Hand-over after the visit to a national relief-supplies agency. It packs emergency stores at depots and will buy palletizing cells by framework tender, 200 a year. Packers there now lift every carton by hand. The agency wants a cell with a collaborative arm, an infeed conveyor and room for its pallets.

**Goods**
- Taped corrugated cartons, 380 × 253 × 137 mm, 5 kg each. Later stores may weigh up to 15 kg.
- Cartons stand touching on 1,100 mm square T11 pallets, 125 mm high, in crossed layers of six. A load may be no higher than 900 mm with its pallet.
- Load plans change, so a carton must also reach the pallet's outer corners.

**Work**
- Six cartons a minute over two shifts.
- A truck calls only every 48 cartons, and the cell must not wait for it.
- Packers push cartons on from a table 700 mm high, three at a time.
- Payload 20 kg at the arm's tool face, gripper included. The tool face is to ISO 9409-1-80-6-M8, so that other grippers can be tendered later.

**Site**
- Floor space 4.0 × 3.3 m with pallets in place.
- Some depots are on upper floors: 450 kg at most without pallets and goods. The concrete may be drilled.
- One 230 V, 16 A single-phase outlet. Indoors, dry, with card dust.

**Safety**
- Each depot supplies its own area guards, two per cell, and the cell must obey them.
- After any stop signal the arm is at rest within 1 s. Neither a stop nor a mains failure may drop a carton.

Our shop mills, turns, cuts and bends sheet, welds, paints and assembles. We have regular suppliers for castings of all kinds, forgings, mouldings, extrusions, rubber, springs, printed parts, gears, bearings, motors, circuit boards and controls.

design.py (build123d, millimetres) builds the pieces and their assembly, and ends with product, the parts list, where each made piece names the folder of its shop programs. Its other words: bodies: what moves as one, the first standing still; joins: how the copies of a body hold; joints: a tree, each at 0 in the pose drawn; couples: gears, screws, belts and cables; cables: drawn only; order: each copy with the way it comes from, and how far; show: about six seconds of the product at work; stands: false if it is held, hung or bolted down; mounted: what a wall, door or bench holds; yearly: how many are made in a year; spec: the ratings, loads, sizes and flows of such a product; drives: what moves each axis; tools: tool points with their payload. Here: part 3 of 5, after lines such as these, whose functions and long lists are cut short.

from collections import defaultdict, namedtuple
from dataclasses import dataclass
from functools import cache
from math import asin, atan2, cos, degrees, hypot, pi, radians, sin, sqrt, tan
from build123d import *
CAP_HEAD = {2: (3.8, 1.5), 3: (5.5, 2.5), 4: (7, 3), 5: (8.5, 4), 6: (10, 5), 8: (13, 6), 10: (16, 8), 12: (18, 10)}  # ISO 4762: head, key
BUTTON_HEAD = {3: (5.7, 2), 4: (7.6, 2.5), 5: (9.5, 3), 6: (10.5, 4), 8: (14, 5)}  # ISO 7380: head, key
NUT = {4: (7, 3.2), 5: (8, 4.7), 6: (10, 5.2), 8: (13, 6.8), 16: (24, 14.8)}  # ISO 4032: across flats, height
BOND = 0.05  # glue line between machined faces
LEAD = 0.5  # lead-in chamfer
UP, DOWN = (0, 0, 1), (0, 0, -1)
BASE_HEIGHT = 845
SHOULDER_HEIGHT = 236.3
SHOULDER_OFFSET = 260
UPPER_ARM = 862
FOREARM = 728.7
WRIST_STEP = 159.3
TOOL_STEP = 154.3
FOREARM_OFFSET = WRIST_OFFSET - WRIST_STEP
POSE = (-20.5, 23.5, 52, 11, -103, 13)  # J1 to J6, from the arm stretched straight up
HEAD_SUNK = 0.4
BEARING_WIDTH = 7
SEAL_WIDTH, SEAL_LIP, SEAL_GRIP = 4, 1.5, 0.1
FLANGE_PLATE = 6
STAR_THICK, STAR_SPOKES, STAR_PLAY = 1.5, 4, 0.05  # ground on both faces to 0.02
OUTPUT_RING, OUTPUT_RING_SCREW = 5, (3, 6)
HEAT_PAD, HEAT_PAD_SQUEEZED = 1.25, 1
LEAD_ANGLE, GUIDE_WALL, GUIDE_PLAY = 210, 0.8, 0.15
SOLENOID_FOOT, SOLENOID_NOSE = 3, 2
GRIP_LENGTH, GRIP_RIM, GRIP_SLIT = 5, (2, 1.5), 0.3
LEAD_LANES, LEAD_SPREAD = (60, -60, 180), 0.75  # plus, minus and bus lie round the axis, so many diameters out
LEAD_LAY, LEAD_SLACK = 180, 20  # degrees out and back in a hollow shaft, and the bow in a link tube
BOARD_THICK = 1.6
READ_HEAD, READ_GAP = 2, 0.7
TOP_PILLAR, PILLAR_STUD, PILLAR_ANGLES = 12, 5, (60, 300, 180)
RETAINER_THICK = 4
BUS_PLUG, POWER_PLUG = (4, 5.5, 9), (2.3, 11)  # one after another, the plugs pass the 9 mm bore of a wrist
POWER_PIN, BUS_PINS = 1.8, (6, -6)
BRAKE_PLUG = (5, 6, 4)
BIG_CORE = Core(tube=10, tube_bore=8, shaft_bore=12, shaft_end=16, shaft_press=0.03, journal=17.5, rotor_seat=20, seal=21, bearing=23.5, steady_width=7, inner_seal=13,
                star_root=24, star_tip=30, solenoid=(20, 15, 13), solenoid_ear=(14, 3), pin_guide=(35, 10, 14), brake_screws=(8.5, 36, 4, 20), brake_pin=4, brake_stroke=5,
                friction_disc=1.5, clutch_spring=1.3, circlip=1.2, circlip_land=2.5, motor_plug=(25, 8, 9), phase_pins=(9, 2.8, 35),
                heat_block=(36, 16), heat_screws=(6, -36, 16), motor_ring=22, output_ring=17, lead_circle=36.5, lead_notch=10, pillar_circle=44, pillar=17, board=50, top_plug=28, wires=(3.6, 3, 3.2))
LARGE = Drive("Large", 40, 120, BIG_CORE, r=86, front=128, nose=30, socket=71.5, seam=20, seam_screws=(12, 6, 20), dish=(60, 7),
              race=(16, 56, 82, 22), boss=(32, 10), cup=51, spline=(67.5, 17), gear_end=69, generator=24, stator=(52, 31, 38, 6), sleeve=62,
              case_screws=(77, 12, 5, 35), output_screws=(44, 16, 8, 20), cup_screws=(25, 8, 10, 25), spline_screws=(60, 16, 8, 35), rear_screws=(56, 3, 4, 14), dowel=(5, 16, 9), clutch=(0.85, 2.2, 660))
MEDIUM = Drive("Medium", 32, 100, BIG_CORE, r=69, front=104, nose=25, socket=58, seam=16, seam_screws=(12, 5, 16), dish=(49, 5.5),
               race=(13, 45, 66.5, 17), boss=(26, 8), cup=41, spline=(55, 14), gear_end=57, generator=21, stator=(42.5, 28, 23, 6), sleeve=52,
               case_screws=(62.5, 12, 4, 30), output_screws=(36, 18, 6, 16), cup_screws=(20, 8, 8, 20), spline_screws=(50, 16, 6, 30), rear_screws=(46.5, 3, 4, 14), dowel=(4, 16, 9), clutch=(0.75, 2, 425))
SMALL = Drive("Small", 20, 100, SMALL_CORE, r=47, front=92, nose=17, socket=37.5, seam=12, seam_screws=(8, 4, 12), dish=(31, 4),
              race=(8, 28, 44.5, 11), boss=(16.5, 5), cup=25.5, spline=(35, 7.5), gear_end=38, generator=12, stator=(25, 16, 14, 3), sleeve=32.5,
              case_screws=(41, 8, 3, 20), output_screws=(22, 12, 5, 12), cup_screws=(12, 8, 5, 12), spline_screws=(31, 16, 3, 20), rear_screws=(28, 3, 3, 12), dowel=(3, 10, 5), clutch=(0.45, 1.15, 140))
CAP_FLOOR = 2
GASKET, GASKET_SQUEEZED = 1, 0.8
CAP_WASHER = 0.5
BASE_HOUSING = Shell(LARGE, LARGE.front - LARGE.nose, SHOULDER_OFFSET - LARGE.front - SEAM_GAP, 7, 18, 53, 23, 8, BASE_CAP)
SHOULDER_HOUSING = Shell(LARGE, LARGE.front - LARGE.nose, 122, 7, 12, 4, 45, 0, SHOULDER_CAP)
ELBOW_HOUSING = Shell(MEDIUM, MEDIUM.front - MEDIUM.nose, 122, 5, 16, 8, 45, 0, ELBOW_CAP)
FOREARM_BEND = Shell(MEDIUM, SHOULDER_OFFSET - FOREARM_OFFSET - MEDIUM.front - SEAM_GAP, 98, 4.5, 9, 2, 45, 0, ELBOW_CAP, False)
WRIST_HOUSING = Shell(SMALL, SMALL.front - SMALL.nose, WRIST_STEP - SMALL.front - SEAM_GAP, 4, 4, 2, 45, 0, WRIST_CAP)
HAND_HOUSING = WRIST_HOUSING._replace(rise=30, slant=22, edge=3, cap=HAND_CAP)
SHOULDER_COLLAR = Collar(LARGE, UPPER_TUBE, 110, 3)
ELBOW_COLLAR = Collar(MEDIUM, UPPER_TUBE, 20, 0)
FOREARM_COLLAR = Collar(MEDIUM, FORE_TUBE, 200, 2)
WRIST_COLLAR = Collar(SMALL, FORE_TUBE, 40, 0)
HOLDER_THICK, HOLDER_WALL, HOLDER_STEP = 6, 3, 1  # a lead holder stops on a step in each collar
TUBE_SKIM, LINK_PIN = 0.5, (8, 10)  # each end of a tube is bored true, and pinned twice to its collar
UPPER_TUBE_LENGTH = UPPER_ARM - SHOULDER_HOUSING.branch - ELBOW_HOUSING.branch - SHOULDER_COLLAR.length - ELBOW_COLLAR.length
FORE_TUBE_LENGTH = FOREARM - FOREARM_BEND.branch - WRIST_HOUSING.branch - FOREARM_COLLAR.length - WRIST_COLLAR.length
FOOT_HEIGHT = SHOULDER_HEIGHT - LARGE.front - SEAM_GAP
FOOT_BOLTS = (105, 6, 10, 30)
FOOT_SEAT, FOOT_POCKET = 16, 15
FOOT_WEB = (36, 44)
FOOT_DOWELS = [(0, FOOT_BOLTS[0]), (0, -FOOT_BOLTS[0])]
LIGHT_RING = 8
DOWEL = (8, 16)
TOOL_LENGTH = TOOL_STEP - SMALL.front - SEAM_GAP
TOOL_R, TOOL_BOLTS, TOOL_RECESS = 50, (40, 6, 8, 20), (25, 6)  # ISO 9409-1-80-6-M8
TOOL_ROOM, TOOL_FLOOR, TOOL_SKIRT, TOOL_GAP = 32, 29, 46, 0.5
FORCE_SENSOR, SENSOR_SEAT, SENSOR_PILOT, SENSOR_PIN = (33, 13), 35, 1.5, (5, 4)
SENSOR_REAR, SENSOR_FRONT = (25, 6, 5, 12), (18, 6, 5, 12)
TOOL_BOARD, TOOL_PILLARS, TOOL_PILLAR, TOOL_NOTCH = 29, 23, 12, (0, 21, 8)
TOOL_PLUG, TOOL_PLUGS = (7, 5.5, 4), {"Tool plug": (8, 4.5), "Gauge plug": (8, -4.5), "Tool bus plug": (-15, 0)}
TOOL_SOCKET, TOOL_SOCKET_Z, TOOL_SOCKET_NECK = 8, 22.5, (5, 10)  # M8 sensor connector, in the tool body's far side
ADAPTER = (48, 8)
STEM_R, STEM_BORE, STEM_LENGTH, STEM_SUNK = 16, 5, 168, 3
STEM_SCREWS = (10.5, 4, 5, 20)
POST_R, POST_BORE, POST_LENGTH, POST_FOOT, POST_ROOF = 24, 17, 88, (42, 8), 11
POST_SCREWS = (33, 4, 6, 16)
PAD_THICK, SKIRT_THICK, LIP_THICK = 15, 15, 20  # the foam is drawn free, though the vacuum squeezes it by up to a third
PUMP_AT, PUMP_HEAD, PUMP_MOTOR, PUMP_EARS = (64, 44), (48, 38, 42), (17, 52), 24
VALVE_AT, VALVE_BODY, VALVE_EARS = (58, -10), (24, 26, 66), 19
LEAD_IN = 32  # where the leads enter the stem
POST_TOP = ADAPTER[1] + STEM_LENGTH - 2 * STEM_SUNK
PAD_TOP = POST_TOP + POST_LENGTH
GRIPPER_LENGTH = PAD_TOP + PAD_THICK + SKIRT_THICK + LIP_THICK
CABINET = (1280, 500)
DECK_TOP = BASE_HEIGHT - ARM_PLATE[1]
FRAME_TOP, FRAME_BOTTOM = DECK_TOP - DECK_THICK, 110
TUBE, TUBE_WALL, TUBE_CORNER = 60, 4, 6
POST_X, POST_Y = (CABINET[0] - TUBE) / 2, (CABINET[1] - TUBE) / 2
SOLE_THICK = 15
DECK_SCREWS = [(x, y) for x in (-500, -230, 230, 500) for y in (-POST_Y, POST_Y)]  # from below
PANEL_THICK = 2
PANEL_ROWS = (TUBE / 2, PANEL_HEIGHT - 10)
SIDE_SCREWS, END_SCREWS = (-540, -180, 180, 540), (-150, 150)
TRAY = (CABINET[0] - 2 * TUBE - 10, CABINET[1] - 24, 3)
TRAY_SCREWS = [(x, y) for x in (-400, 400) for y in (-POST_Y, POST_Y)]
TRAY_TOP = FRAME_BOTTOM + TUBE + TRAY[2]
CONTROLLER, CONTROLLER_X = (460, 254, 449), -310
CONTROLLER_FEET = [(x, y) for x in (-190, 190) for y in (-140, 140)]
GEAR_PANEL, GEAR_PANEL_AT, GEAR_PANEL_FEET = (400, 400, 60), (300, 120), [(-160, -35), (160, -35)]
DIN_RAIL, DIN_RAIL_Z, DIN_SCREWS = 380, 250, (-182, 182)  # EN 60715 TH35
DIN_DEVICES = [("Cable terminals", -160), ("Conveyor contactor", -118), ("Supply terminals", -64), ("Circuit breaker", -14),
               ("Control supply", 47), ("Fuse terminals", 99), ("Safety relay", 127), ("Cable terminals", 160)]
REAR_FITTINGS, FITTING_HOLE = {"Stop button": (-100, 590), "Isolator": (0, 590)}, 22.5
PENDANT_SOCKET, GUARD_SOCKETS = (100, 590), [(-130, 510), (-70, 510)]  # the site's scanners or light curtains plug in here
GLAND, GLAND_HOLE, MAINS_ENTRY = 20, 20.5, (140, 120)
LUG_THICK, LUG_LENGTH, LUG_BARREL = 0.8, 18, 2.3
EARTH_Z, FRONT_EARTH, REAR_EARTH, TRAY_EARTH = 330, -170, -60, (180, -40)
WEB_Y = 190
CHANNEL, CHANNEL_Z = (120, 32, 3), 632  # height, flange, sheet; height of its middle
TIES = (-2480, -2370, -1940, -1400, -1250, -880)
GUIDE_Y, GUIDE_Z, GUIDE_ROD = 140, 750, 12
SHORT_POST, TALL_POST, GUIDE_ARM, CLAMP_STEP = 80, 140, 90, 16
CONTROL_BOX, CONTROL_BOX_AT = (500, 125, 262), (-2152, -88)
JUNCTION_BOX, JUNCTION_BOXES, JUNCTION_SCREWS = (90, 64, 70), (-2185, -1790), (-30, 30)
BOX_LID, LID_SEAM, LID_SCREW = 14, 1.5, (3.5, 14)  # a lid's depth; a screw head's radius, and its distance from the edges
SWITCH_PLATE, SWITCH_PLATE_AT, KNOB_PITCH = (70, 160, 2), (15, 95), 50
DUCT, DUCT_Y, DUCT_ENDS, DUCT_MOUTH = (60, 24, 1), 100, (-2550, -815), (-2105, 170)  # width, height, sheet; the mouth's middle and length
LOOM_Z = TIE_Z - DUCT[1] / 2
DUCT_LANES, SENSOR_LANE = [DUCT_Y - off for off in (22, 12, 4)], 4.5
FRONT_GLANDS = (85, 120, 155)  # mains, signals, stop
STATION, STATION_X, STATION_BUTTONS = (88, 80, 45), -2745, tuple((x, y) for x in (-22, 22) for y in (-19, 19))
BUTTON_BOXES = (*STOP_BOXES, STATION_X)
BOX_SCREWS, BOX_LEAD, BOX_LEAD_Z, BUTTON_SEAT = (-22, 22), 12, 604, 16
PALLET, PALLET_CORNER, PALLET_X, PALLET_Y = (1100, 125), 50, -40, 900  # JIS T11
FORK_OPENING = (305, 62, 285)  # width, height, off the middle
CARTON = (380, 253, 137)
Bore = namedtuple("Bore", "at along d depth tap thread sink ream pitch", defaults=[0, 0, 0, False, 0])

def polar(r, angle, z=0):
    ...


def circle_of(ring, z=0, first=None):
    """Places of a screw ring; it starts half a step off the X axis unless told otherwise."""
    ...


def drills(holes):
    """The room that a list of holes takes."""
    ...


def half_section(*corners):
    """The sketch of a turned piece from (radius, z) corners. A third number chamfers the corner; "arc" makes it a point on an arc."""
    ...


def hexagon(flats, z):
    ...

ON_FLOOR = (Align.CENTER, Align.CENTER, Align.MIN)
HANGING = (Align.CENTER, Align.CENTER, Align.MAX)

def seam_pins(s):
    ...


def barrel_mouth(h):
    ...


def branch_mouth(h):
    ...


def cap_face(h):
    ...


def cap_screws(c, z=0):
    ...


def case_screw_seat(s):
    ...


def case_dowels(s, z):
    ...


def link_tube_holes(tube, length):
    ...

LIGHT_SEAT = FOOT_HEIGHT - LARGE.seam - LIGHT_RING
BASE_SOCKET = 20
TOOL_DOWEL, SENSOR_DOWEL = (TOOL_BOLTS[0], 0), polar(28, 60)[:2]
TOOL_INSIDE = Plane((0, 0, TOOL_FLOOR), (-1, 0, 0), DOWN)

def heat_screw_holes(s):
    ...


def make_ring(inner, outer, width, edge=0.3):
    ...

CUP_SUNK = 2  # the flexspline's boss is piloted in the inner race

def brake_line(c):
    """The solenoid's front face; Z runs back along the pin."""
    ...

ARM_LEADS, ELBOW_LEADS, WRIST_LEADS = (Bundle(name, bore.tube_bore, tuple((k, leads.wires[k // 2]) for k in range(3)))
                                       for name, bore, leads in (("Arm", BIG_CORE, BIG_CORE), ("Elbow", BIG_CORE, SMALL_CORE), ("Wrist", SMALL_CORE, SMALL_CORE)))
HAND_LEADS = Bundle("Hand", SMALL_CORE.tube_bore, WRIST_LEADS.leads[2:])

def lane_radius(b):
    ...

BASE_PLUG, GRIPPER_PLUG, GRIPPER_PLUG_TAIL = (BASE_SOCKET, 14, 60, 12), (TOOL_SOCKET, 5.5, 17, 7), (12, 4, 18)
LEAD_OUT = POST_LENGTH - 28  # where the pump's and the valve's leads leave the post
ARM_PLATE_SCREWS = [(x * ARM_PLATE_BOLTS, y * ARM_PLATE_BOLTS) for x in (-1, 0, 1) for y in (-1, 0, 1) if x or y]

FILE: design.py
@cache
def make_cross_clamp():
    # Two 12 mm bores, each slit and drawn shut by the clamp's own screw; the slits are not drawn
    with BuildPart() as part:
        with Locations((CLAMP_STEP / 2, 0, 0)):
            Box(CLAMP_STEP + 36, 26, 26)
        fillet(part.edges().filter_by(Axis.X), 4)
        with Locations((-12, 0, 0)):
            Cylinder(4.25, 34, rotation=(90, 0, 0))
        with Locations((CLAMP_STEP + 12, 0, 0)):
            Cylinder(4.25, 34)
        Cylinder(GUIDE_ROD / 2, 30, mode=Mode.SUBTRACT)
        with Locations((CLAMP_STEP, 0, 0)):
            Cylinder(GUIDE_ROD / 2, 30, rotation=(90, 0, 0), mode=Mode.SUBTRACT)
    return part.part


BOX_TIES = TIES[1:3]


def control_box_holes():
    return [Bore((x - CONTROL_BOX_AT[0], y, 0), DOWN, 6, 14) for x in BOX_TIES for y in (-40, 40)]


@cache
def lid_marks(size, corner):
    """What is cut from a hanging box for the lid on its near side: the seam, and the wells round four screw heads."""
    (length, width, high), (head, inset) = size, LID_SCREW
    face = Plane((0, -width / 2, -high / 2), (1, 0, 0), (0, 1, 0))
    with BuildPart() as marks:
        with BuildSketch(face.offset(BOX_LID)):
            Rectangle(length + 2, high + 2)
            RectangleRounded(length - 2 * LID_SEAM, high - 2 * LID_SEAM, corner, mode=Mode.SUBTRACT)
        extrude(amount=LID_SEAM)
        with BuildSketch(face):
            with GridLocations(length - 2 * inset, high - 2 * inset, 2, 2):
                Circle(head + 1)
                Circle(head, mode=Mode.SUBTRACT)
                RegularPolygon(head / 2, 6)
        extrude(amount=2)
    return marks.part

@cache
def make_control_box():
    (length, _, high), (y, z), marks = CONTROL_BOX, SWITCH_PLATE_AT, lid_marks(CONTROL_BOX, 1)
    plate = Plane((-length / 2, y, z - high), (0, 1, 0), (-1, 0, 0))
    with BuildPart() as part:
        Box(*CONTROL_BOX, align=HANGING)
        fillet(part.edges().filter_by(Axis.Z), 8)
        with BuildSketch(plate):
            RectangleRounded(*SWITCH_PLATE[:2], 4)
        extrude(amount=SWITCH_PLATE[2])
        with BuildSketch(plate):
            with GridLocations(0, KNOB_PITCH, 1, 3):
                Circle(15)  # switch and speed knobs
        extrude(amount=14)
        add(marks, mode=Mode.SUBTRACT)
        add(drills(control_box_holes()), mode=Mode.SUBTRACT)
    return part.part


def button_box_holes():
    return [Bore((x, 0, 0), UP, 4, 10) for x in BOX_SCREWS]


@cache
def make_button_box(size, buttons=((0, 0),)):
    """Its two leads leave by bushes in its back; Y points down."""
    with BuildPart() as part:
        Box(*size, align=ON_FLOOR)
        fillet(part.edges().filter_by(Axis.Z), 6)
        with Locations(*[(x, CHANNEL_Z - BOX_LEAD_Z, 0) for x in (-BOX_LEAD, BOX_LEAD)]):
            Cylinder(5, CHANNEL[2] + 2, align=HANGING)
        with Locations(*[(*p, size[2]) for p in buttons]):
            Cylinder(11, BUTTON_SEAT, align=HANGING, mode=Mode.SUBTRACT)
        add(drills(button_box_holes()), mode=Mode.SUBTRACT)
    return part.part


def junction_box_holes():
    return [Bore((x, -JUNCTION_BOX[1] / 2 + 13, 0), DOWN, 5, 12) for x in JUNCTION_SCREWS]


@cache
def make_junction_box():
    corner = 6
    marks = lid_marks(JUNCTION_BOX, corner - LID_SEAM)
    with BuildPart() as part:
        Box(*JUNCTION_BOX, align=HANGING)
        fillet(part.edges().filter_by(Axis.Y), corner)
        add(marks, mode=Mode.SUBTRACT)
        add(drills(junction_box_holes()), mode=Mode.SUBTRACT)
    return part.part


# ================================================================ pallets, cartons, fasteners
@cache
def make_pallet():
    (side, high), (width, clear, off) = PALLET, FORK_OPENING
    with BuildPart() as part:
        with BuildSketch():
            RectangleRounded(side, side, PALLET_CORNER)
        extrude(amount=high)
        with BuildSketch(Plane.XZ, Plane.YZ):
            with Locations((-off, high / 2), (off, high / 2)):
                RectangleRounded(width, clear, 8)
        extrude(amount=side, both=True, mode=Mode.SUBTRACT)
    return part.part


@cache
def make_carton():
    with BuildPart() as part:
        Box(*CARTON, align=ON_FLOOR)
        chamfer(part.edges(), 3)
    return part.part


@cache
def make_cap_screw(m, length):
    head, key = CAP_HEAD[m]
    with BuildPart() as part:
        revolve(half_section((0, -length), (m / 2, -length, min(0.12 * m, 0.6)), (m / 2, 0), (head / 2, 0), (head / 2, m, m / 10), (0, m)), Axis.Z)
        extrude(hexagon(key, 0.45 * m), m, mode=Mode.SUBTRACT)
    return part.part


@cache
def make_button_screw(m, length):
    head, key = BUTTON_HEAD[m]
    with BuildPart() as part:
        revolve(half_section((0, -length), (m / 2, -length, min(0.12 * m, 0.6)), (m / 2, 0), (head / 2, 0), (head / 2, 0.12 * m), (0.4 * head, 0.36 * m), (0.6 * key, 0.55 * m), (0, 0.55 * m)), Axis.Z)
        extrude(hexagon(key, 0.22 * m), m, mode=Mode.SUBTRACT)
    return part.part


@cache
def make_sunk_screw(m, length):
    with BuildPart() as part:
        revolve(half_section((0, -length), (m / 2, -length, m / 10), (m / 2, -0.62 * m), (1.12 * m, 0), (0, 0)), Axis.Z)
        extrude(hexagon(8 if m == 12 else BUTTON_HEAD[m][1], -0.44 * m), m, mode=Mode.SUBTRACT)
    return part.part


@cache
def make_set_screw(m, length):
    with BuildPart() as part:
        revolve(half_section((0, -length), (m / 2, -length, m / 6), (m / 2, 0, m / 12), (0, 0)), Axis.Z)
        extrude(hexagon(m / 2, -m / 2), m, mode=Mode.SUBTRACT)
    return part.part


@cache
def make_nut(m, locking=False):
    flats, high = NUT[m]
    with BuildPart() as part:
        extrude(hexagon(flats, 0), high)
        if locking:
            with Locations((0, 0, high)):
                Cone(0.47 * flats, 0.4 * flats, 1.8 if m == 4 else 0.3 * m, align=ON_FLOOR)
        Cylinder(m / 2, 2 * high, align=ON_FLOOR, mode=Mode.SUBTRACT)
    return part.part


@cache
def make_dowel(d, length):
    with BuildPart() as part:
        revolve(half_section((0, 0), (d / 2, 0, d / 10), (d / 2, length, d / 10), (0, length)), Axis.Z)
    return part.part


def make_spring_pin(d, length):
    # As it sits, squeezed from 0.4 oversize to its hole; the slit is not drawn
    return make_ring(0.3 * d, d / 2, length)


# ================================================================ where each copy goes, what holds it, and in which order
PLACES, BODIES = defaultdict(list), defaultdict(list, frame=[])
JOINS, JOINTS, COUPLES, DRIVES, CABLES, ORDER = [], [], [], [], [], []
WORLD, ORIGIN = Location(), (0, 0, 0)
EAST, WEST, NORTH, SOUTH = (1, 0, 0), (-1, 0, 0), (0, 1, 0), (0, -1, 0)
EARTH_GREEN = "#8db600 plastic"


def spot(frame, *point):
    return [round(v, 4) for v in (frame * Pos(*point)).position]


def heading(frame, way):
    return [round(v, 8) for v in ((frame * Pos(*way)).position - frame.position).normalized()]


def facing(origin, z, x=None):
    return Plane(origin, x_dir=x, z_dir=z).location


def place(name, at, body="frame"):
    PLACES[name].append(at)
    BODIES[body].append(f"{name}-{len(PLACES[name])}")
    return BODIES[body][-1]


def step(copies, way=UP, travel=60, frame=WORLD):
    return {"put": [copies] if isinstance(copies, str) else list(copies), "from": heading(frame, way), "travel": travel}


def aside(name, steps, *move):
    return [{"group": name, "steps": steps}, step("@" + name, *move)]


def screws(kind, m, length, points, way=UP, frame=WORLD, body="frame", travel=0, side=None):
    """The step that drives a set of screws, whose heads look that way; in a channel they are first brought in from the side."""
    driven = step([place(f"{kind} screw M{m}x{length}", frame * facing(p, way), body) for p in points], way, travel or length + 5, frame)
    return round_corner(driven, heading(frame, side), 80) if side else driven


def round_corner(last, way, travel):
    return {"put": last["put"], "path": [[v * last["travel"] for v in last["from"]], [v * travel for v in way]]}


def bolts(kind, m, length, points, way, grip, side=None, head_side=None):
    back = tuple(-Vector(way))
    nuts = [place(f"Locknut M{m}", facing(Vector(p) + Vector(back) * grip, back)) for p in points]
    run_on = step(nuts, back, length - grip + 2)
    return [screws(kind, m, length, points, way, side=head_side), round_corner(run_on, side, 80) if side else run_on]


def spring_pin(d, length, at, into, body):
    """The step that drives a pin just below the face that "at" stands on."""
    pin = place(f"Spring pin {d}x{length}", at * Pos(0, 0, -length - LEAD), body)
    join("press", pin, into)
    return step(pin, UP, length + 5, at)


def join(how, first, *others):
    JOINS.extend([first, other, how] for other in others)


def cable(d, finish, *points):
    CABLES.append({"d": d, "finish": finish, "through": [[body, spot(frame, *p), heading(frame, way)] for body, frame, p, way in points]})


def fixed_cable(d, finish, *points):
    cable(d, finish, *[("frame", WORLD, p, way) for p, way in points])


def earth(at, inward, barrel, sheet, *way):
    """A ring lug on bare metal, bolted through a sheet or (sheet 0) screwed to a tube, and its lead. Gives the steps."""
    lug, outward = facing(at, inward, barrel), tuple(-Vector(inward))
    fixed_cable(3.5, EARTH_GREEN, *way, (spot(lug, LUG_LENGTH, 0, LUG_BARREL), tuple(-Vector(barrel))))
    fastening = bolts("Button", 4, 10, [spot(lug, 0, 0, -sheet)], outward, sheet + LUG_THICK) if sheet else [screws("Button", 4, 6, [spot(lug, 0, 0, LUG_THICK)], inward)]
    return [step(place("Earth lug", lug), inward, 20), *fastening]


def gland(at, name="Cable gland"):
    return [step(place(name, at * Pos(0, 0, PANEL_THICK)), UP, 30, at), step(place("Gland nut", at * facing(ORIGIN, DOWN)), DOWN, 20, at)]


def hinge(name, on, frame, **more):
    JOINTS.append({"name": name, "type": "hinge", "on": on, "moves": name, "at": spot(frame, 0, 0, 0), "axis": heading(frame, UP), **more})


def to_control_box(lane, off, way):
    """The end of a lead that comes along the duct, drops out of its mouth, and enters the side of the conveyor's control box."""
    x, bend = DUCT_MOUTH[0] + off, 32
    return [((x - way * bend, lane, LOOM_Z), (way, 0, 0)), ((x, lane, LOOM_Z - bend), DOWN), ((x, lane - bend, LOOM_Z - 2 * bend), SOUTH),
            ((x, CONTROL_BOX_AT[1] + CONTROL_BOX[1] / 2, LOOM_Z - 2 * bend), SOUTH)]


def from_button_box(x, lane, way):
    """The start of a lead that leaves a button box, crosses over the sensors' leads, and turns that way along the duct."""
    bend = 24
    return [((x, WEB_Y - 2, BOX_LEAD_Z), SOUTH), ((x, lane + bend, BOX_LEAD_Z), SOUTH), ((x + way * bend, lane, BOX_LEAD_Z), (way, 0, 0))]


def backward(points):
    return [(*where, tuple(-Vector(way))) for *where, way in reversed(points)]


def lay_cabinet():
    """Gives the steps that close the near side, once the arm is plugged in."""
    low, high, ends, feet = FRAME_BOTTOM + TUBE / 2, FRAME_TOP - TUBE / 2, {}, []
    rails = {(name, side): place(name, Pos(0, side * POST_Y, z) * Rot(0, 0, 90 + 90 * side)) for name, z in (("Bottom rail", low), ("Top rail", high)) for side in (-1, 1)}
    for end in (-1, 1):
        cross = [place(name, Pos(end * POST_X, 0, z) * Rot(0, 0, 90 * end)) for name, z in (("Bottom end rail", low), ("Top end rail", high))]
        posts, soles = [], []
        for side in (-1, 1):
            x, y = end * POST_X, side * POST_Y
            posts.append(place("Corner post", facing((x, y, (FRAME_BOTTOM + FRAME_TOP) / 2), (side, 0, 0), UP)))
            soles.append(place("Post sole", Pos(x, y, FRAME_BOTTOM - SOLE_THICK)))
            join("weld", posts[-1], soles[-1], *cross, rails["Bottom rail", side], rails["Top rail", side])  # MAG
            feet.append((place("Levelling foot", Pos(x, y, 0) * Rot(0, 0, -90 * end)), place("Nut M16", facing((x, y, FRAME_BOTTOM - SOLE_THICK), DOWN))))
        ends[end] = [step(posts[0]), step(cross, NORTH), step(posts[1], NORTH), step(soles, DOWN)]
    bearers = [place("Bearer", Pos(x, 0, high) * Rot(0, 0, 90)) for x in (-95, 95)]
    for bearer in bearers:
        join("weld", bearer, rails["Top rail", -1], rails["Top rail", 1])
    steps = [*ends[-1], step(rails.values(), EAST), step(bearers, UP, 80), *aside("rear end frame", ends[1], EAST)]
    for k, (foot, nut) in enumerate(feet):
        steps += aside(f"cabinet foot {k + 1}", [step(foot), step(nut, UP, 70)], DOWN)
    steps += [step(place("Deck", Pos(0, 0, FRAME_TOP))), screws("Cap", 8, 12, [(x, y, FRAME_TOP - TUBE_WALL) for x, y in DECK_SCREWS], DOWN, travel=80)]
    ORDER.extend(aside("cabinet frame", steps))

    panel = Pos(*GEAR_PANEL_AT, TRAY_TOP)
    rail = panel * facing((0, -PANEL_THICK, DIN_RAIL_Z), SOUTH, EAST)
    din, gear = place("DIN rail", rail), [place(name, rail * Pos(x, 0, 0)) for name, x in DIN_DEVICES]
    for device in gear:
        join("snap", device, din)
    ORDER.extend([step(place("Tray", Pos(0, 0, TRAY_TOP - TRAY[2])), SOUTH, 520), screws("Button", 4, 8, [(x, y, TRAY_TOP) for x, y in TRAY_SCREWS]),
                  round_corner(step(place("Controller", Pos(CONTROLLER_X, 0, TRAY_TOP)), UP, 20), SOUTH, 450),
                  *bolts("Button", 5, 12, [(CONTROLLER_X + x, y, TRAY_TOP + PANEL_THICK) for x, y in CONTROLLER_FEET], UP, PANEL_THICK + TRAY[2]),
                  round_corner(step(place("Gear panel", panel), UP, 20), NORTH, 250), *bolts("Button", 5, 12, [spot(panel, x, y, PANEL_THICK) for x, y in GEAR_PANEL_FEET], UP, PANEL_THICK + TRAY[2]),
                  step(din, SOUTH, 400), *bolts("Button", 4, 10, [spot(rail, x, 0, 1) for x in DIN_SCREWS], SOUTH, 1 + PANEL_THICK), step(gear, SOUTH, 400)])

    inside, row = CABINET[0] / 2 - 25, FRAME_BOTTOM + REAR_FITTINGS["Isolator"][1]
    y, top, bottom = GEAR_PANEL_AT[1] - 32, TRAY_TOP + DIN_RAIL_Z + 45, TRAY_TOP + DIN_RAIL_Z - 45
    outlet, contactor, terminals, breaker, supply, fuses, relay, inlet = (GEAR_PANEL_AT[0] + x for _, x in DIN_DEVICES)
    box, sag = CONTROLLER_X + CONTROLLER[0] / 2, TRAY_TOP + 50
    bar = [((terminals + 7 * k - 18, y - 16, bottom), DOWN) for k in range(6)]
    ORDER.extend(earth((*TRAY_EARTH, TRAY_TOP), UP, NORTH, TRAY[2], bar[3]) + earth((POST_X, 0, FRAME_BOTTOM + TUBE), UP, NORTH, 0, bar[5], ((POST_X - 80, 70, sag), EAST)))

    rear = facing((CABINET[0] / 2, 0, FRAME_BOTTOM), EAST, NORTH)
    front = facing((-CABINET[0] / 2, 0, FRAME_BOTTOM), WEST, SOUTH)
    near, far = (facing((0, side * CABINET[1] / 2, FRAME_BOTTOM), (0, side, 0), (-side, 0, 0)) for side in (-1, 1))
    switches = [one for name, (u, v) in REAR_FITTINGS.items() for one in (step(place(name, rear * Pos(u, v, PANEL_THICK)), EAST), step(place(name + " block", rear * Pos(u, v, 0)), WEST))]
    switches += gland(rear * Pos(*PENDANT_SOCKET), "Pendant socket") + [one for p in GUARD_SOCKETS for one in gland(rear * Pos(*p), "Guard socket")]
    closing = []
    for name, at, along, fittings, stud, lead in (
            ("Rear panel", rear, END_SCREWS, switches + gland(rear * Pos(*MAINS_ENTRY)), REAR_EARTH, [bar[4], ((400, 0, sag), EAST), ((POST_X - 60, REAR_EARTH, sag), EAST)]),
            ("Front panel", front, END_SCREWS, [one for v in FRONT_GLANDS for one in gland(front * Pos(-v, LOOM_Z - FRAME_BOTTOM))], FRONT_EARTH,
             [bar[0], ((60, 80, sag), WEST), ((box, -FRONT_EARTH, sag), WEST), ((60 - POST_X, -FRONT_EARTH, sag), WEST)]),
            ("Side panel", near, SIDE_SCREWS, [], 0, [bar[2], ((0, 60 - POST_Y, sag), SOUTH)]),
            ("Side panel", far, SIDE_SCREWS, [], 0, [bar[1], ((70, 70, sag + 10), WEST), ((0, POST_Y - 60, sag + 10), NORTH)])):
        sheet = place(name, at)
        steps = closing if at is near else ORDER
        steps.extend([*aside(sheet.lower(), [step(sheet), *fittings, *earth(spot(at, stud, EARTH_Z - FRAME_BOTTOM, 0), heading(at, DOWN), DOWN, PANEL_THICK, *lead)], UP, 80, at),
                      screws("Button", 4, 8, [(u, v, PANEL_THICK) for u in along for v in PANEL_ROWS], UP, at)])

    entry, block = spot(rear, *MAINS_ENTRY, 0), inside - 20
    fixed_cable(10, "black rubber", ((entry[0] + 80, entry[1], 5), UP), ((entry[0] + 80, entry[1], entry[2] - 50), UP), ((entry[0] + 30, *entry[1:]), WEST), ((entry[0] - 15, *entry[1:]), WEST),
                ((inlet + 60, y, entry[2]), WEST), ((inlet, y, entry[2] + 60), UP), ((inlet, y, bottom), UP))
    fixed_cable(8, "grey plastic", ((inlet, y, top), UP), ((block, 10, row), EAST))
    fixed_cable(8, "grey plastic", ((block, -10, row), WEST), ((breaker, y, top), DOWN))
    for d, finish, a, b, z, loop, lane in (
            (3.5, EARTH_GREEN, inlet, terminals + 18, top, 110, 20), (3.5, EARTH_GREEN, terminals - 18, outlet, top, 50, 20),
            (6, "black plastic", breaker, terminals + 12, bottom, -22, 12), (6, "black plastic", terminals - 8, contactor, top, 25, -10), (6, "black plastic", contactor, outlet, bottom, -22, 12),
            (6, "black plastic", terminals + 8, supply, top, 55, -14), (5, "blue plastic", supply, fuses, bottom, -28, 12), (4, "blue plastic", fuses, relay, top, 16, 12),
            (5, "yellow plastic", relay + 5, contactor + 10, bottom, -70, 22)):
        out = UP if loop > 0 else DOWN
        fixed_cable(d, finish, ((a, y + lane, z), out), (((a + b) / 2, y + lane, z + loop), (b - a, 0, 0)), ((b, y + lane, z), tuple(-Vector(out))))
    fixed_cable(8, "grey plastic", ((terminals - 10, y, bottom), DOWN), ((box, 60, bottom - 120), WEST))
    fixed_cable(5, "blue plastic", ((fuses, y - 10, bottom), DOWN), ((box, 25, bottom - 135), WEST))
    fixed_cable(5, "yellow plastic", ((relay - 5, y - 10, bottom), DOWN), ((box, 0, bottom - 150), WEST))
    pins, (u, v) = PANEL_THICK - GLAND, PENDANT_SOCKET
    for start, off, lane in (((block, REAR_FITTINGS["Stop button"][0], row), 0, -12), (spot(rear, *GUARD_SOCKETS[0], pins), 0, -22),
                             (spot(rear, *GUARD_SOCKETS[1], pins), 8, -7), (spot(rear, u + 5, v, pins), 8, 8)):
        fixed_cable(5, "yellow plastic", (start, WEST), ((relay + off, y + lane, top), DOWN))
    fixed_cable(8, "black plastic", (spot(rear, u - 3, v, pins), WEST), ((box, -40, top + 100), WEST))
    fixed_cable(12, "black rubber", ((box, 0, top + 60), EAST), ((0, 0, top + 60 - box), UP), ((0, 0, BASE_HEIGHT + FOOT_WEB[0] - 1 - BASE_PLUG[2]), UP))

    # To the conveyor: its supply, the signals, and the stop and reset circuits, which go from box to box
    back, over = CONTROLLER_X - CONTROLLER[0] / 2, TRAY_TOP + CONTROLLER[2] + 8
    mains, signals, stop = ([((x, v, LOOM_Z), WEST) for x, v in ((12 - CABINET[0] / 2, hole), (-30 - CABINET[0] / 2, hole), (DUCT_ENDS[1], lane))] for hole, lane in zip(FRONT_GLANDS, DUCT_LANES))
    fixed_cable(10, "grey plastic", ((outlet, y, top), UP), ((box + 40, FRONT_GLANDS[0], over), WEST), ((back, FRONT_GLANDS[0], over), WEST), *mains, *to_control_box(DUCT_LANES[0], 35, -1))
    fixed_cable(8, "blue plastic", ((back, FRONT_GLANDS[1] - 10, LOOM_Z), WEST), *signals, *to_control_box(DUCT_LANES[1], 22, -1))
    fixed_cable(6, "yellow plastic", ((relay, y, top), UP), ((breaker, y + 20, over), WEST), ((box + 40, FRONT_GLANDS[2], LOOM_Z), WEST), *stop,
                *backward(from_button_box(BUTTON_BOXES[0] + BOX_LEAD, DUCT_LANES[2], 1)))
    for here, there in zip(BUTTON_BOXES, BUTTON_BOXES[1:]):
        fixed_cable(6, "yellow plastic", *from_button_box(here - BOX_LEAD, DUCT_LANES[2], -1), *backward(from_button_box(there + BOX_LEAD, DUCT_LANES[2], 1)))
    fixed_cable(6, "blue plastic", *from_button_box(STATION_X - BOX_LEAD, DUCT_LANES[1], 1), ((DUCT_ENDS[0], DUCT_LANES[1], BOX_LEAD_Z), EAST), *to_control_box(DUCT_LANES[1], -36, 1))
    return closing


LINKS = ("frame", "shoulder", "upper arm", "forearm", "wrist 1", "wrist 2", "tool")
BASE = Pos(0, 0, BASE_HEIGHT)
LINK_1 = BASE * Pos(0, 0, SHOULDER_HEIGHT) * Rot(0, 0, POSE[0])
LINK_2 = LINK_1 * Pos(SHOULDER_OFFSET, 0, 0) * Rot(POSE[1], 0, 0)
LINK_3 = LINK_2 * Pos(FOREARM_OFFSET - SHOULDER_OFFSET, 0, UPPER_ARM) * Rot(POSE[2], 0, 0)
LINK_4 = LINK_3 * Pos(WRIST_STEP, 0, FOREARM) * Rot(POSE[3], 0, 0)
LINK_5 = LINK_4 * Pos(0, 0, WRIST_STEP) * Rot(0, 0, POSE[4])
LINK_6 = LINK_5 * Pos(TOOL_STEP, 0, 0) * Rot(POSE[5], 0, 0)
TOOL = LINK_6 * facing(ORIGIN, EAST, UP)
BEND = LINK_3 * facing(ORIGIN, WEST, UP)
TOOL_FLANGE = TOOL * Pos(0, 0, -TOOL_LENGTH)
TOOL_OUTLET = TOOL_FLANGE * facing((-SMALL.rim, 0, TOOL_SOCKET_Z), WEST, UP)

# Each axis: its housing, the housing's place and link, the link on its output and a line square to the axis there,
# then the gear set's limits for average and for repeated peak torque, its speed, and the leads in its hollow shaft.
Axle = namedtuple("Axle", "name shell housing cap at fixed moving clock rated peak speed leads")
AXES = [Axle("J1", BASE_HOUSING, "Base", "Base", LINK_1, "shoulder", "frame", heading(BASE, EAST), 586, 802, 120, ARM_LEADS),
        Axle("J2", SHOULDER_HOUSING, "Shoulder", "Shoulder", LINK_2 * facing(ORIGIN, EAST, UP), "upper arm", "shoulder", heading(LINK_1, UP), 586, 802, 120, ARM_LEADS),
        Axle("J3", ELBOW_HOUSING, "Elbow", "Elbow", LINK_2 * facing((0, 0, UPPER_ARM), EAST, DOWN), "upper arm", "forearm", heading(LINK_3, DOWN), 281, 433, 150, ELBOW_LEADS),
        Axle("J4", WRIST_HOUSING, "Wrist", "Wrist", LINK_3 * facing((0, 0, FOREARM), WEST, DOWN), "forearm", "wrist 1", heading(LINK_4, DOWN), 64, 107, 210, WRIST_LEADS),
        Axle("J5", WRIST_HOUSING, "Wrist", "Wrist", LINK_4 * facing(ORIGIN, DOWN, WEST), "wrist 1", "wrist 2", heading(LINK_5, EAST), 64, 107, 210, WRIST_LEADS),
        Axle("J6", HAND_HOUSING, "Hand", "Hand", LINK_5 * facing(ORIGIN, WEST, DOWN), "wrist 2", "tool", heading(LINK_6, DOWN), 64, 107, 210, HAND_LEADS)]
MAIN_DOWEL = f"Dowel {DOWEL[0]}x{DOWEL[1]}"
# Plus, minus and the bus cable: each one's plug, its place across the board, and its height and length as it lies
BUS_WAYS = [*(("Power plug", y, 2 * POWER_PLUG[0] + 0.4, POWER_PLUG[1]) for y in BUS_PINS), ("Bus plug", 0, BUS_PLUG[0], BUS_PLUG[2])]


def case_frame(a):
    return a.at * Pos(0, 0, -a.shell.drive.front)


def output_frame(a):
    return facing(case_frame(a).position, heading(a.at, UP), a.clock)


def lay_brake(a):
    """The stop pin with its solenoid and leads, and in the large and medium joints its guide. Gives the steps."""
    s, brake = a.shell.drive, a.name + " brake"
    c, flange = s.core, case_frame(a) * Pos(0, 0, s.back)
    kit, (ear, m), (x, y, *foot), (_, length, high) = "Arm " if c is BIG_CORE else "Wrist ", c.solenoid_ear, c.brake_screws, c.solenoid
    unit = [place(kit + "brake solenoid", flange, a.fixed), place(kit + "brake pin", flange, brake)]
    JOINTS.append({"name": brake, "type": "slide", "on": a.fixed, "moves": brake, "at": spot(flange, 0, c.brake_front, c.pin_lift), "axis": heading(flange, SOUTH),
                   "range": [0, c.brake_stroke], "holds_by": unit})
    tail, plug = c.solenoid_front + length, c.pillar + BOARD_THICK + BRAKE_PLUG[2] / 2
    if c.pin_guide:
        guide, line = place("Pin guide", flange * Pos(0, y, c.pin_lift), a.fixed), flange * brake_line(c).location
        steps = [*aside(brake, [step(guide), step(unit, UP, 30, line), screws("Cap", m, 8, [(side * ear, 0, SOLENOID_FOOT) for side in (-1, 1)], UP, line, a.fixed)], UP, 60, flange),
                 screws("Button", *foot, [(side * x, y, c.pin_lift + c.pin_guide[2] / 2) for side in (-1, 1)], UP, flange, a.fixed)]
        way = [(tail - 2, c.pin_lift + high / 2, UP), (tail - 2, c.pillar - 1, UP)]
    else:
        steps = [step(unit, UP, 60, flange), screws("Cap", *foot, [(side * x, y, SOLENOID_FOOT) for side in (-1, 1)], UP, flange, a.fixed)]
        low = high - 1.5
        way = [(tail, low, NORTH), (tail + (plug - low) / 2, (low + plug) / 2, UP)]
    for side, finish in ((-1, "red plastic"), (1, "black plastic")):
        cable(1, finish, *[(a.fixed, flange, (side, out, z), to) for out, z, to in (*way, (c.brake_plug[1] + BRAKE_PLUG[1] / 2, plug, SOUTH))])
    return steps


def lay_joint(a):
    """A drive is built as a cartridge on its gear case, then screwed into its housing. Gives the steps."""
    s, case, out, rotor, clutch = a.shell.drive, case_frame(a), output_frame(a), a.name + " rotor", a.name + " star"
    c, size, kit = s.core, s.name + " ", "Arm " if s.core is BIG_CORE else "Wrist "
    still = lambda name, *p: place(name, case * Pos(*(p or ORIGIN)), a.fixed)
    spun = lambda name, z=0: place(name, case * Pos(0, 0, z), rotor)
    driven = lambda name, z=0: place(name, out * Pos(0, 0, z), a.moving)
    front = lambda copies, travel=s.tube_end + 30: step(copies, DOWN, travel, case)
    rear = lambda copies, travel=60: step(copies, UP, travel, case)
    ring = lambda r, z, way, frame, body, first=None, travel=0: screws("Cap", *r[2:], circle_of(r, z, first), way, frame, body, travel)

    gear_case, stator, back_flange, front_flange = still(size + "gear case"), still(size + "stator", 0, 0, s.stack), still(size + "rear flange"), still(size + "front flange")
    shaft, magnets, generator = spun(size + "rotor shaft"), spun(size + "rotor", s.stack), spun(size + "wave generator")
    bearings = [(spun(kit + "motor bearing inner", z), still(kit + "motor bearing outer", 0, 0, z)) for z in (s.front_bearing, s.rear_bearing)]
    steady = driven(kit + "steady bearing inner", s.generator_front), spun(kit + "steady bearing outer", s.generator_front)
    seal, motor_ring = still(kit + "shaft seal", 0, 0, s.gear_end + SEAL_LIP), spun(kit + "motor encoder ring", s.back + c.ring_lift)
    star, discs = place(kit + "star wheel", case * Pos(0, 0, s.star), clutch), [spun(kit + "friction disc", s.star + z) for z in (-c.friction_disc, STAR_THICK)]
    spring, circlip = spun(size + "clutch spring", s.star + STAR_THICK + c.friction_disc), spun(kit + "circlip", s.back + c.circlip_lift)
    races, flexspline = (driven(size + "inner race"), still(size + "outer race")), driven(size + "flexspline")
    flange, tube, output_ring = driven(size + "output flange"), driven(size + "output shaft"), place(kit + "output encoder ring", case * Pos(0, 0, s.tail_start), a.moving)
    inner_seals = [spun(kit + "inner seal", s.shaft_start + LEAD)] if c.inner_seal else []
    guide, retainer = place(kit + "lead guide", case * Pos(0, 0, s.back) * Rot(0, 0, LEAD_ANGLE), a.fixed), still(kit + "cable retainer", 0, 0, s.retainer_top - RETAINER_THICK)
    rear_grip, front_grip = still(a.leads.name + " lead grip", 0, 0, s.retainer_top), place(a.leads.name + " lead grip", out * facing((0, 0, s.dish_floor), DOWN, EAST), a.moving)
    heat_block, heat_pad = still(kit + "heat block", 0, c.heat_y, (s.back + s.board - HEAT_PAD_SQUEEZED) / 2), still(kit + "heat pad", 0, c.heat_y, s.board - HEAT_PAD_SQUEEZED)
    pin, pin_length, pin_depth = s.dowel
    housing, dowels = place(a.housing + " housing", a.at, a.fixed), [still(f"Dowel {pin}x{pin_length}", *p) for p in case_dowels(s, s.nose + pin_depth - pin_length)]
    board = still(kit + "drive board", 0, 0, s.board)
    above = [still("Output read head", 1 - c.output_ring, 0, s.board_top), still(kit + "motor plug", 0, -c.phase_pins[2], s.board_top), still("Brake plug", *c.brake_plug, s.board_top)]
    for name, y, high, length in BUS_WAYS:  # one set stands up for the hollow shaft, and one lies toward the branch
        above += [still(name, c.top_plug, y, s.board_top), place(name, case * facing((c.board + 1 - length, y, s.board_top + high / 2), EAST, UP), a.fixed)]
    below = still("Motor read head", 2 - c.motor_ring, 0, s.board - READ_HEAD)
    join("glue", stator, gear_case)  # heat-conducting epoxy
    join("glue", shaft, magnets, motor_ring)
    for piece in (generator, bearings[0][0], bearings[1][0], *inner_seals):
        join("press", piece, shaft)
    join("snap", circlip, shaft)
    join("press", front_flange, seal)
    join("glue", bearings[0][1], front_flange)  # retaining compound
    join("glue", bearings[1][1], back_flange)  # retaining compound, cured under the wave spring's preload
    join("press", steady[1], generator)
    join("glue", flange, tube)
    join("press", front_grip, flange, tube)
    join("press", rear_grip, retainer)
    join("glue", guide, back_flange)
    join("glue", heat_pad, heat_block)  # self-adhesive
    join("press", housing, *dowels)
    join("solder", board, *above, below)

    parent, child = sorted((a.fixed, a.moving), key=LINKS.index)
    turn = 1 if a.name in ("J1", "J2", "J3") else -1
    hinge(a.name, parent, case, moves=child, axis=heading(case, (0, 0, turn)), range=[limit - POSE[AXES.index(a)] for limit in (-360, 360)])
    hinge(rotor, a.fixed, case, axis=heading(case, (0, 0, turn)))
    hinge(clutch, rotor, case, holds_by=[discs[1], star])
    COUPLES.append({"follows": rotor, "drive": a.name, "ratio": -s.ratio if child == a.moving else s.ratio, "between": [generator, flexspline], "unit": True})
    DRIVES.append({"joint": a.name, "by": [stator, magnets], "rated": a.rated, "peak": a.peak, "speed": a.speed, "brake": True})

    pillars = [polar(c.pillar_circle, angle)[:2] for angle in PILLAR_ANGLES]
    heat_screws = screws("Sunk", 3, c.heat_screws[2], [Vector(h.at) + (0, 0, HEAD_SUNK) for h in heat_screw_holes(s)], DOWN, case, a.fixed)
    steps = [rear(gear_case), front(stator), *aside(a.name + " rear flange", [rear(back_flange), rear(heat_block), heat_screws, rear(heat_pad), rear(guide)], UP, 60, case),
             ring(s.rear_screws, s.back, UP, case, a.fixed, 0),
             front(still(kit + "wave spring", 0, 0, s.rear_bearing + BEARING_WIDTH)),
             *aside(rotor, [rear(shaft), *map(front, inner_seals), front(magnets), front(bearings[0]), rear(bearings[1])], DOWN, s.tube_end, case),
             *aside(a.name + " front flange", [rear(front_flange), rear(seal)], DOWN, s.tube_end, case),
             *aside(a.name + " wave generator", [rear(generator), front(steady)], DOWN, s.tube_end, case),
             front(still(size + "circular spline")), ring(s.spline_screws, s.gear_end - s.spline[1], DOWN, case, a.fixed, travel=s.stack + 10),
             *map(rear, (discs[0], star, discs[1], spring, circlip, motor_ring)),
             rear([still(f"Pillar {c.pillar} mm", *p, s.back) for p in pillars]), *lay_brake(a),
             *aside(a.name + " board", [rear(board), rear(above), front(below, 30)], UP, 60, case),
             rear([still(f"Pillar {TOP_PILLAR} mm", *p, s.board_top) for p in pillars[:2]]), screws("Button", 3, 6, [(*pillars[2], s.board_top)], UP, case, a.fixed),
             *aside(a.name + " output", [rear(races), rear(driven(size + "friction shim", s.race[3] - CUP_SUNK)), rear(flexspline),
                                        ring(s.cup_screws, s.race[3] - CUP_SUNK + s.boss[1], UP, out, a.moving, travel=s.gear_end),
                                        front(flange, 60), ring(s.output_screws, s.dish_floor, DOWN, out, a.moving), rear(tube, s.gear_end + 20), front(front_grip, 60)], DOWN, s.tube_end + 10, case),
             rear(output_ring), screws("Set", *OUTPUT_RING_SCREW, [(-c.tail - OUTPUT_RING_SCREW[1], 0, s.tail_start + OUTPUT_RING / 2)], WEST, case, a.moving, c.board),
             rear(retainer), screws("Button", 3, 10, [(*p, s.retainer_top) for p in pillars[:2]], UP, case, a.fixed), rear(rear_grip),
             *aside(a.name + " housing", [rear(housing), front(dowels, 30)], UP, s.tube_end + 10, case), ring(s.case_screws, case_screw_seat(s), DOWN, case, a.fixed, travel=70)]

    d, (pitch, _, y), plug = c.wires[2], c.phase_pins, s.board_top + c.motor_plug[2]
    for k, strand in enumerate(circle_of((0.6 * d, 3), 0, LEAD_ANGLE + 60)):
        root, rise, pole = *(Vector(strand) + polar(r, LEAD_ANGLE) for r in (min(c.lead_circle, s.rear_bore - 0.9 * d), c.lead_circle)), Vector((k - 1) * pitch, -y, 0)
        way = [(root, s.stack_end + s.stator[3], UP), (root, s.case_end - LEAD, UP), (rise, s.back - FLANGE_PLATE / 2, UP), (rise, plug, UP),
               ((rise + pole) / 2, plug + (3 + k / 2) * d, pole - rise), (pole, plug, DOWN)]
        cable(d, "orange plastic", *[(a.fixed, case, (p.X, p.Y, z), tuple(to)) for p, z, to in way])
    return steps

def lay_seam(s, mouth, owner, body, turning=True):
    """The screws, pins, band and slide ring of a socket. Gives the steps before and after the two halves meet."""
    count, m, length = s.seam_screws
    before = [step(place(s.name + " slide ring", mouth, body), UP if body in LINKS[:2] else DOWN, 40, mouth)] if turning else []
    after = [screws("Sunk", m, length, [(x * (s.rim - HEAD_SUNK), y * (s.rim - HEAD_SUNK), -s.seam / 2)], (x, y, 0), mouth, body) for x, y, _ in circle_of((1, count))]
    after += [spring_pin(m, length, mouth * facing((x * s.rim, y * s.rim, -s.seam / 2), (x, y, 0)), owner, body) for x, y, _ in seam_pins(s)]
    # The band is a closed rubber ring that is stretched into its groove
    return before, [*after, {"put": [place(s.name + " band", mouth * Pos(0, 0, -s.seam), body)], "in_place": "opened"}]


def lay_collar(name, c, leads, at, body):
    """A collar with the holder and grip that keep the tube's swinging leads off the plugs. Gives it and its steps."""
    collar, holder, grip = place(name, at, body), place(c.drive.name + " lead holder", at, body), place(leads.name + " lead grip", at * facing(ORIGIN, DOWN, WEST), body)
    join("glue", holder, collar)
    join("press", grip, holder)
    return collar, [step(holder, DOWN, 40, at), step(grip, DOWN, 40, at)]


def lay_link(name, at, length, collars, body):
    """A tube bonded on two collars, which pins clock while the glue is wet; it starts at the mouth of a housing."""
    (_, a, _), (_, b, _) = collars
    (near, near_steps), tube = lay_collar(*collars[0], at, body), place(name, at * Pos(0, 0, a.length), body)
    far, far_steps = lay_collar(*collars[1], at * facing((0, 0, a.length + length + b.length), DOWN, EAST), body)
    join("glue", tube, near, far)
    pins = [spring_pin(*LINK_PIN, at * Pos(0, 0, a.length) * facing(h.at, -Vector(h.along)), tube, body) for h in link_tube_holes(a.tube, length)]
    return [step(near), step(tube, UP, 60, at), step(far, UP, 60, at), *pins, *near_steps, *far_steps]


def lay_cap(name, h, at, body):
    face, c = at * cap_face(h).location, h.cap
    return [step(place(name + " gasket", face, body), UP, 40, face), step(place(name + " cap", face * Pos(0, 0, GASKET_SQUEEZED), body), UP, 40, face),
            step([place(f"Sealing washer M{c.thread}", face * Pos(*p), body) for p in cap_screws(c, GASKET_SQUEEZED + CAP_FLOOR)], UP, 30, face),
            screws("Button", c.thread, 8, cap_screws(c, GASKET_SQUEEZED + CAP_FLOOR + CAP_WASHER), UP, face, body, 30)]


def lay_arm():
    plate, foot = place("Arm plate", Pos(0, 0, DECK_TOP)), place("Foot", BASE)
    dowels = [place(MAIN_DOWEL, BASE * Pos(x, y, -DOWEL[1] / 2)) for x, y in FOOT_DOWELS]
    light = place("Light ring", BASE * Pos(0, 0, LIGHT_SEAT))
    join("press", plate, *dowels)
    join("glue", light, foot)
    ORDER.extend([step(plate), screws("Sunk", 12, 30, [(x, y, BASE_HEIGHT) for x, y in ARM_PLATE_SCREWS]), step(dowels),
                  *aside("foot", [step(foot), step(place("Base socket", BASE * Pos(0, 0, FOOT_WEB[1])), UP, 100), step(light)]),
                  screws("Cap", *FOOT_BOLTS[2:], circle_of(FOOT_BOLTS, FOOT_SEAT, 0), UP, BASE, travel=130)])

    for x, finish in ((-0.7, "red plastic"), (0.7, "black plastic")):
        level = LIGHT_SEAT + LIGHT_RING / 2
        cable(1.3, finish, *[("frame", BASE, (x, y, z), SOUTH) for y, z in ((LARGE.rim + BOND, level), (LARGE.socket - 10, level), (BASE_SOCKET / 2 + 2, FOOT_WEB[1] + 1.5))])

    def couple(name, steps, s, mouth, owner, body, way, turning=True):
        before, after = lay_seam(s, mouth, owner, body, turning)
        join("press", after[-1]["put"][0], owner)
        ORDER.extend([*before, *aside(name, steps, way, 50, mouth), *after])

    j1, j2, j3, j4, j5, j6 = AXES
    branch = lambda a: a.at * branch_mouth(a.shell).location
    elbow_mouth, flange_mouth = BEND * branch_mouth(FOREARM_BEND).location, TOOL_FLANGE * facing(ORIGIN, DOWN, EAST)
    couple("J1", lay_joint(j1), LARGE, BASE * Pos(0, 0, FOOT_HEIGHT), foot, "frame", UP)
    couple("J2", lay_joint(j2), LARGE, branch(j1), "Base housing-1", "shoulder", UP)
    couple("upper arm", lay_link("Upper arm tube", branch(j2), UPPER_TUBE_LENGTH, (("Shoulder collar", SHOULDER_COLLAR, ARM_LEADS), ("Elbow collar", ELBOW_COLLAR, ARM_LEADS)), "upper arm"),
           LARGE, branch(j2), "Shoulder housing-1", "upper arm", UP, False)
    couple("J3", lay_joint(j3), MEDIUM, branch(j3), "Elbow housing-1", "upper arm", DOWN, False)
    couple("forearm bend", [step(bend := place("Forearm bend", BEND, "forearm"))], MEDIUM, BEND * barrel_mouth(FOREARM_BEND).location, bend, "forearm", DOWN)
    couple("forearm", lay_link("Forearm tube", elbow_mouth, FORE_TUBE_LENGTH, (("Forearm collar", FOREARM_COLLAR, ELBOW_LEADS), ("Wrist collar", WRIST_COLLAR, WRIST_LEADS)), "forearm"),
           MEDIUM, elbow_mouth, bend, "forearm", UP, False)
    couple("J4", lay_joint(j4), SMALL, branch(j4), "Wrist housing-1", "forearm", DOWN, False)
    couple("J5", lay_joint(j5), SMALL, branch(j5), "Wrist housing-2", "wrist 1", DOWN)
    couple("J6", lay_joint(j6), SMALL, branch(j6), "Hand housing-1", "wrist 2", DOWN)

    floor = TOOL_FLANGE * TOOL_INSIDE.location
    inside = lambda name, *p: place(name, floor * Pos(*p), "tool")
    body, sensor, flange = (place(name, TOOL_FLANGE, "tool") for name in ("Tool body", "Force sensor", "Tool flange"))
    board, top, pillars = inside("Tool board", 0, 0, TOOL_PILLAR), TOOL_PILLAR + BOARD_THICK, [polar(TOOL_PILLARS, a)[:2] for a in PILLAR_ANGLES]
    plugs = [inside(name, *p, top) for name, p in TOOL_PLUGS.items()]
    join("solder", board, *plugs)
    couple("tool flange", [step(body), step(sensor, DOWN, 40, floor), screws("Cap", *SENSOR_REAR[2:], circle_of(SENSOR_REAR, TOOL_FLOOR), DOWN, TOOL_FLANGE, "tool", 70),
                           step(flange, DOWN, 60, floor), screws("Sunk", *SENSOR_FRONT[2:], circle_of(SENSOR_FRONT, TOOL_LENGTH - TOOL_RECESS[1] - HEAD_SUNK), UP, TOOL_FLANGE, "tool", 30),
                           step(place("Tool socket", TOOL_OUTLET, "tool"), UP, 30, TOOL_OUTLET), step([inside(f"Pillar {TOOL_PILLAR} mm", *p, 0) for p in pillars], UP, 70, floor),
                           *aside("tool board", [step(board), step(plugs, UP, 20, floor)], UP, 70, floor),
                           screws("Button", 3, 6, [(*p, top) for p in pillars], UP, floor, "tool", 50)], SMALL, flange_mouth, body, "tool", DOWN)
    notch = TOOL_NOTCH[1]
    for name, way in (("Tool plug", [((notch + 1, 2, top - 1), (1, 0, -0.8)), ((TOOL_ROOM, 0, TOOL_FLOOR - TOOL_SOCKET_Z), EAST)]),
                      ("Gauge plug", [((notch - 0.5, -1.2, top), (1, 0.3, -1.5)), ((notch + 1, -1.2, TOOL_PILLAR / 2), DOWN), ((notch, 0, TOOL_FLOOR - SENSOR_SEAT), DOWN)])):
        x, y = TOOL_PLUGS[name]
        cable(2.4, "grey plastic", *[("tool", floor, *point) for point in (((x + TOOL_PLUG[0] / 2, y, top + TOOL_PLUG[2] / 2), EAST), *way)])
    for a in AXES:
        ORDER.extend(lay_cap(a.cap, a.shell, a.at, a.fixed))
    ORDER.extend(lay_cap("Elbow", FOREARM_BEND, BEND, "forearm"))
    ORDER.append(round_corner(step(place("Robot cable plug", BASE * facing((0, 0, FOOT_WEB[0] - 1), DOWN)), DOWN, 200), SOUTH, 300))


def lay_bus():
    """The two 48 V cores and the bus cable, from board to board. A grip at each end of a hollow shaft keeps the twist between them,
    where the leads are laid half a turn round and back: the slack for a whole turn of the joint."""
    def down_the_shaft(a, k):
        s, case, out, r, (_, y, _, length) = a.shell.drive, case_frame(a), output_frame(a), lane_radius(a.leads), BUS_WAYS[k]
        x, (u, v, rim) = s.core.top_plug, polar(r, LEAD_LANES[k], s.retainer_top + GRIP_RIM[1])
        top, span = s.retainer_top - GRIP_LENGTH, s.retainer_top - s.dish_floor - 2 * GRIP_LENGTH
        posed = Vector(heading(case, EAST)).get_signed_angle(Vector(a.clock), Vector(heading(case, UP)))
        points = [(a.fixed, case, (x, y, s.board_top + length), UP), (a.fixed, case, (x, y, rim), UP),
                  (a.fixed, case, ((x + u) / 2, (y + v) / 2, rim + (x - u) / 2), (u - x, v - y, 0)), (a.fixed, case, (u, v, rim), DOWN)]
        for t in (n / 8 for n in range(8)):
            angle, rate = LEAD_LANES[k] + posed * sin(pi * t / 2) ** 2 + LEAD_LAY * sin(pi * t) ** 2, pi * (posed / 2 * sin(pi * t) + LEAD_LAY * sin(2 * pi * t))
            points.append((a.fixed, case, polar(r, angle, top - span * t), polar(r * radians(rate), angle + 90, -span)))
        return points + [(a.moving, out, (u, v, s.dish_floor + z), DOWN) for z in (GRIP_LENGTH, -GRIP_RIM[1])]

    def through_collar(b, k, h, at, body):
        u, v, _ = polar(lane_radius(b), LEAD_LANES[k])
        return [(body, at, (h.branch + x, v, u), WEST) for x in (HOLDER_THICK, -GRIP_RIM[1])]

    def branch_plug(a, k):
        s, (_, y, high, _) = a.shell.drive, BUS_WAYS[k]
        return a.fixed, case_frame(a), (s.core.board + 1, y, s.board_top + high / 2), WEST

    def up_the_branch(b, k, a):
        return [*through_collar(b, k, a.shell, a.at, a.fixed), branch_plug(a, k)]

    def bow(a, k, link):
        return a.fixed, a.at, (link / 2, 0, LEAD_SLACK - 5 * k), WEST

    j1, j2, j3, j4, j5, j6 = AXES
    for (k, thick), (_, thin), finish in zip(ARM_LEADS.leads, WRIST_LEADS.leads, ("red plastic", "black plastic", "white plastic")):
        u, v, _ = polar(lane_radius(ELBOW_LEADS), LEAD_LANES[k])
        cable(thick, finish, *down_the_shaft(j1, k), ("frame", BASE, polar(lane_radius(ARM_LEADS), LEAD_LANES[k], FOOT_WEB[1] + 3), DOWN))
        cable(thick, finish, *down_the_shaft(j2, k), branch_plug(j1, k))
        cable(thick, finish, *backward(up_the_branch(ARM_LEADS, k, j2)), bow(j3, k, UPPER_ARM), *up_the_branch(ARM_LEADS, k, j3))
        cable(thin, finish, *down_the_shaft(j3, k), ("forearm", BEND, (-u, v, -40), UP), ("forearm", BEND, (40, v, u), EAST),
              *backward(through_collar(ELBOW_LEADS, k, FOREARM_BEND, BEND, "forearm")), bow(j4, k, FOREARM), *up_the_branch(WRIST_LEADS, k, j4))
        cable(thin, finish, *down_the_shaft(j4, k), branch_plug(j5, k))
        cable(thin, finish, *down_the_shaft(j5, k), branch_plug(j6, k))
    x, y = TOOL_PLUGS["Tool bus plug"]
    cable(thin, finish, *down_the_shaft(j6, k), ("tool", TOOL_FLANGE * TOOL_INSIDE.location, (x + TOOL_PLUG[0] / 2, y, TOOL_PILLAR + BOARD_THICK + TOOL_PLUG[2] / 2), WEST))


def lay_gripper():
    tool = lambda name, *p: place(name, TOOL * Pos(*p), "tool")
    down = lambda copies, travel=60: step(copies, UP, travel, TOOL)
    pad = TOOL * facing((0, 0, PAD_TOP), DOWN, EAST)
    (px, py), (vx, vy), plug = PUMP_AT, VALVE_AT, TOOL_OUTLET * Pos(0, 0, TOOL_SOCKET_NECK[1])
    adapter, dowel, plate = tool("Gripper adapter", 0, 0, 0), tool(MAIN_DOWEL, *TOOL_DOWEL, -DOWEL[1] / 2), tool("Suction plate", 0, 0, PAD_TOP)
    skirt, lip = tool("Suction skirt", 0, 0, PAD_TOP + PAD_THICK), tool("Suction lip", 0, 0, GRIPPER_LENGTH - LIP_THICK)
    pump = place("Vacuum pump head", pad * Pos(px, -py, 0), "tool"), place("Vacuum pump motor", pad * Pos(px, -py, PUMP_HEAD[2]), "tool")
    valve, carton = place("Release valve", pad * Pos(vx, -vy, 0), "tool"), tool("Carton", 0, 0, GRIPPER_LENGTH)
    join("press", dowel, adapter)
    join("glue", skirt, plate, lip)
    ORDER.extend([*aside("stem", [down(tool("Stem", 0, 0, ADAPTER[1] - STEM_SUNK)), step(adapter, DOWN, 30, TOOL), step(dowel, DOWN, 30, TOOL),
                                  screws("Cap", *STEM_SCREWS[2:], circle_of(STEM_SCREWS), DOWN, TOOL, "tool"), down(tool("Pad post", 0, 0, POST_TOP)),
                                  screws("Cap", *STEM_SCREWS[2:], circle_of(STEM_SCREWS, POST_TOP + POST_ROOF), UP, TOOL, "tool", 110)], UP, 30, TOOL),
                  *[screws("Button", *TOOL_BOLTS[2:], [(x, y, z)], UP, TOOL, "tool", side=(x, y, 0)) for x, y, z in circle_of(TOOL_BOLTS, ADAPTER[1])],
                  *aside("suction pad", [down(plate), down(skirt), down(lip)], UP, 30, TOOL),
                  *[screws("Cap", *POST_SCREWS[2:], [(x, y, z)], UP, pad, "tool", side=(x, y, 0)) for x, y, z in circle_of(POST_SCREWS, POST_FOOT[1], 0)],
                  step(pump, UP, 30, pad), step(valve, UP, 30, pad),
                  screws("Cap", 4, 12, [(x, side * ear - y, 4) for x, y, ear in ((px, py, PUMP_EARS), (vx, vy, VALVE_EARS)) for side in (-1, 1)], UP, pad, "tool"),
                  step(place("Gripper plug", plug, "tool"), UP, 20, plug)])
    hole = ADAPTER[1] - STEM_SUNK + LEAD_IN
    for (x, y), reach, lane in ((PUMP_AT, PUMP_HEAD[0] / 2, 1.6), (VALVE_AT, VALVE_BODY[0] / 2, -1.6)):
        out = Vector(x, y, 0).normalized()
        cable(3, "black plastic", ("tool", plug, (GRIPPER_PLUG_TAIL[2], lane, GRIPPER_PLUG_TAIL[0]), EAST), ("tool", TOOL, (-STEM_R - 8, lane, hole - 1), EAST),
              ("tool", TOOL, (-8, lane, hole - 1), EAST), ("tool", TOOL, (1, lane, hole + 8), UP), ("tool", TOOL, (0, lane, POST_TOP + LEAD_OUT - 16), UP),
              ("tool", TOOL, (*tuple(out * 16)[:2], POST_TOP + LEAD_OUT), tuple(out)), ("tool", TOOL, (x - reach, y * (1 - reach / x), POST_TOP + LEAD_OUT), tuple(out)))
    return carton
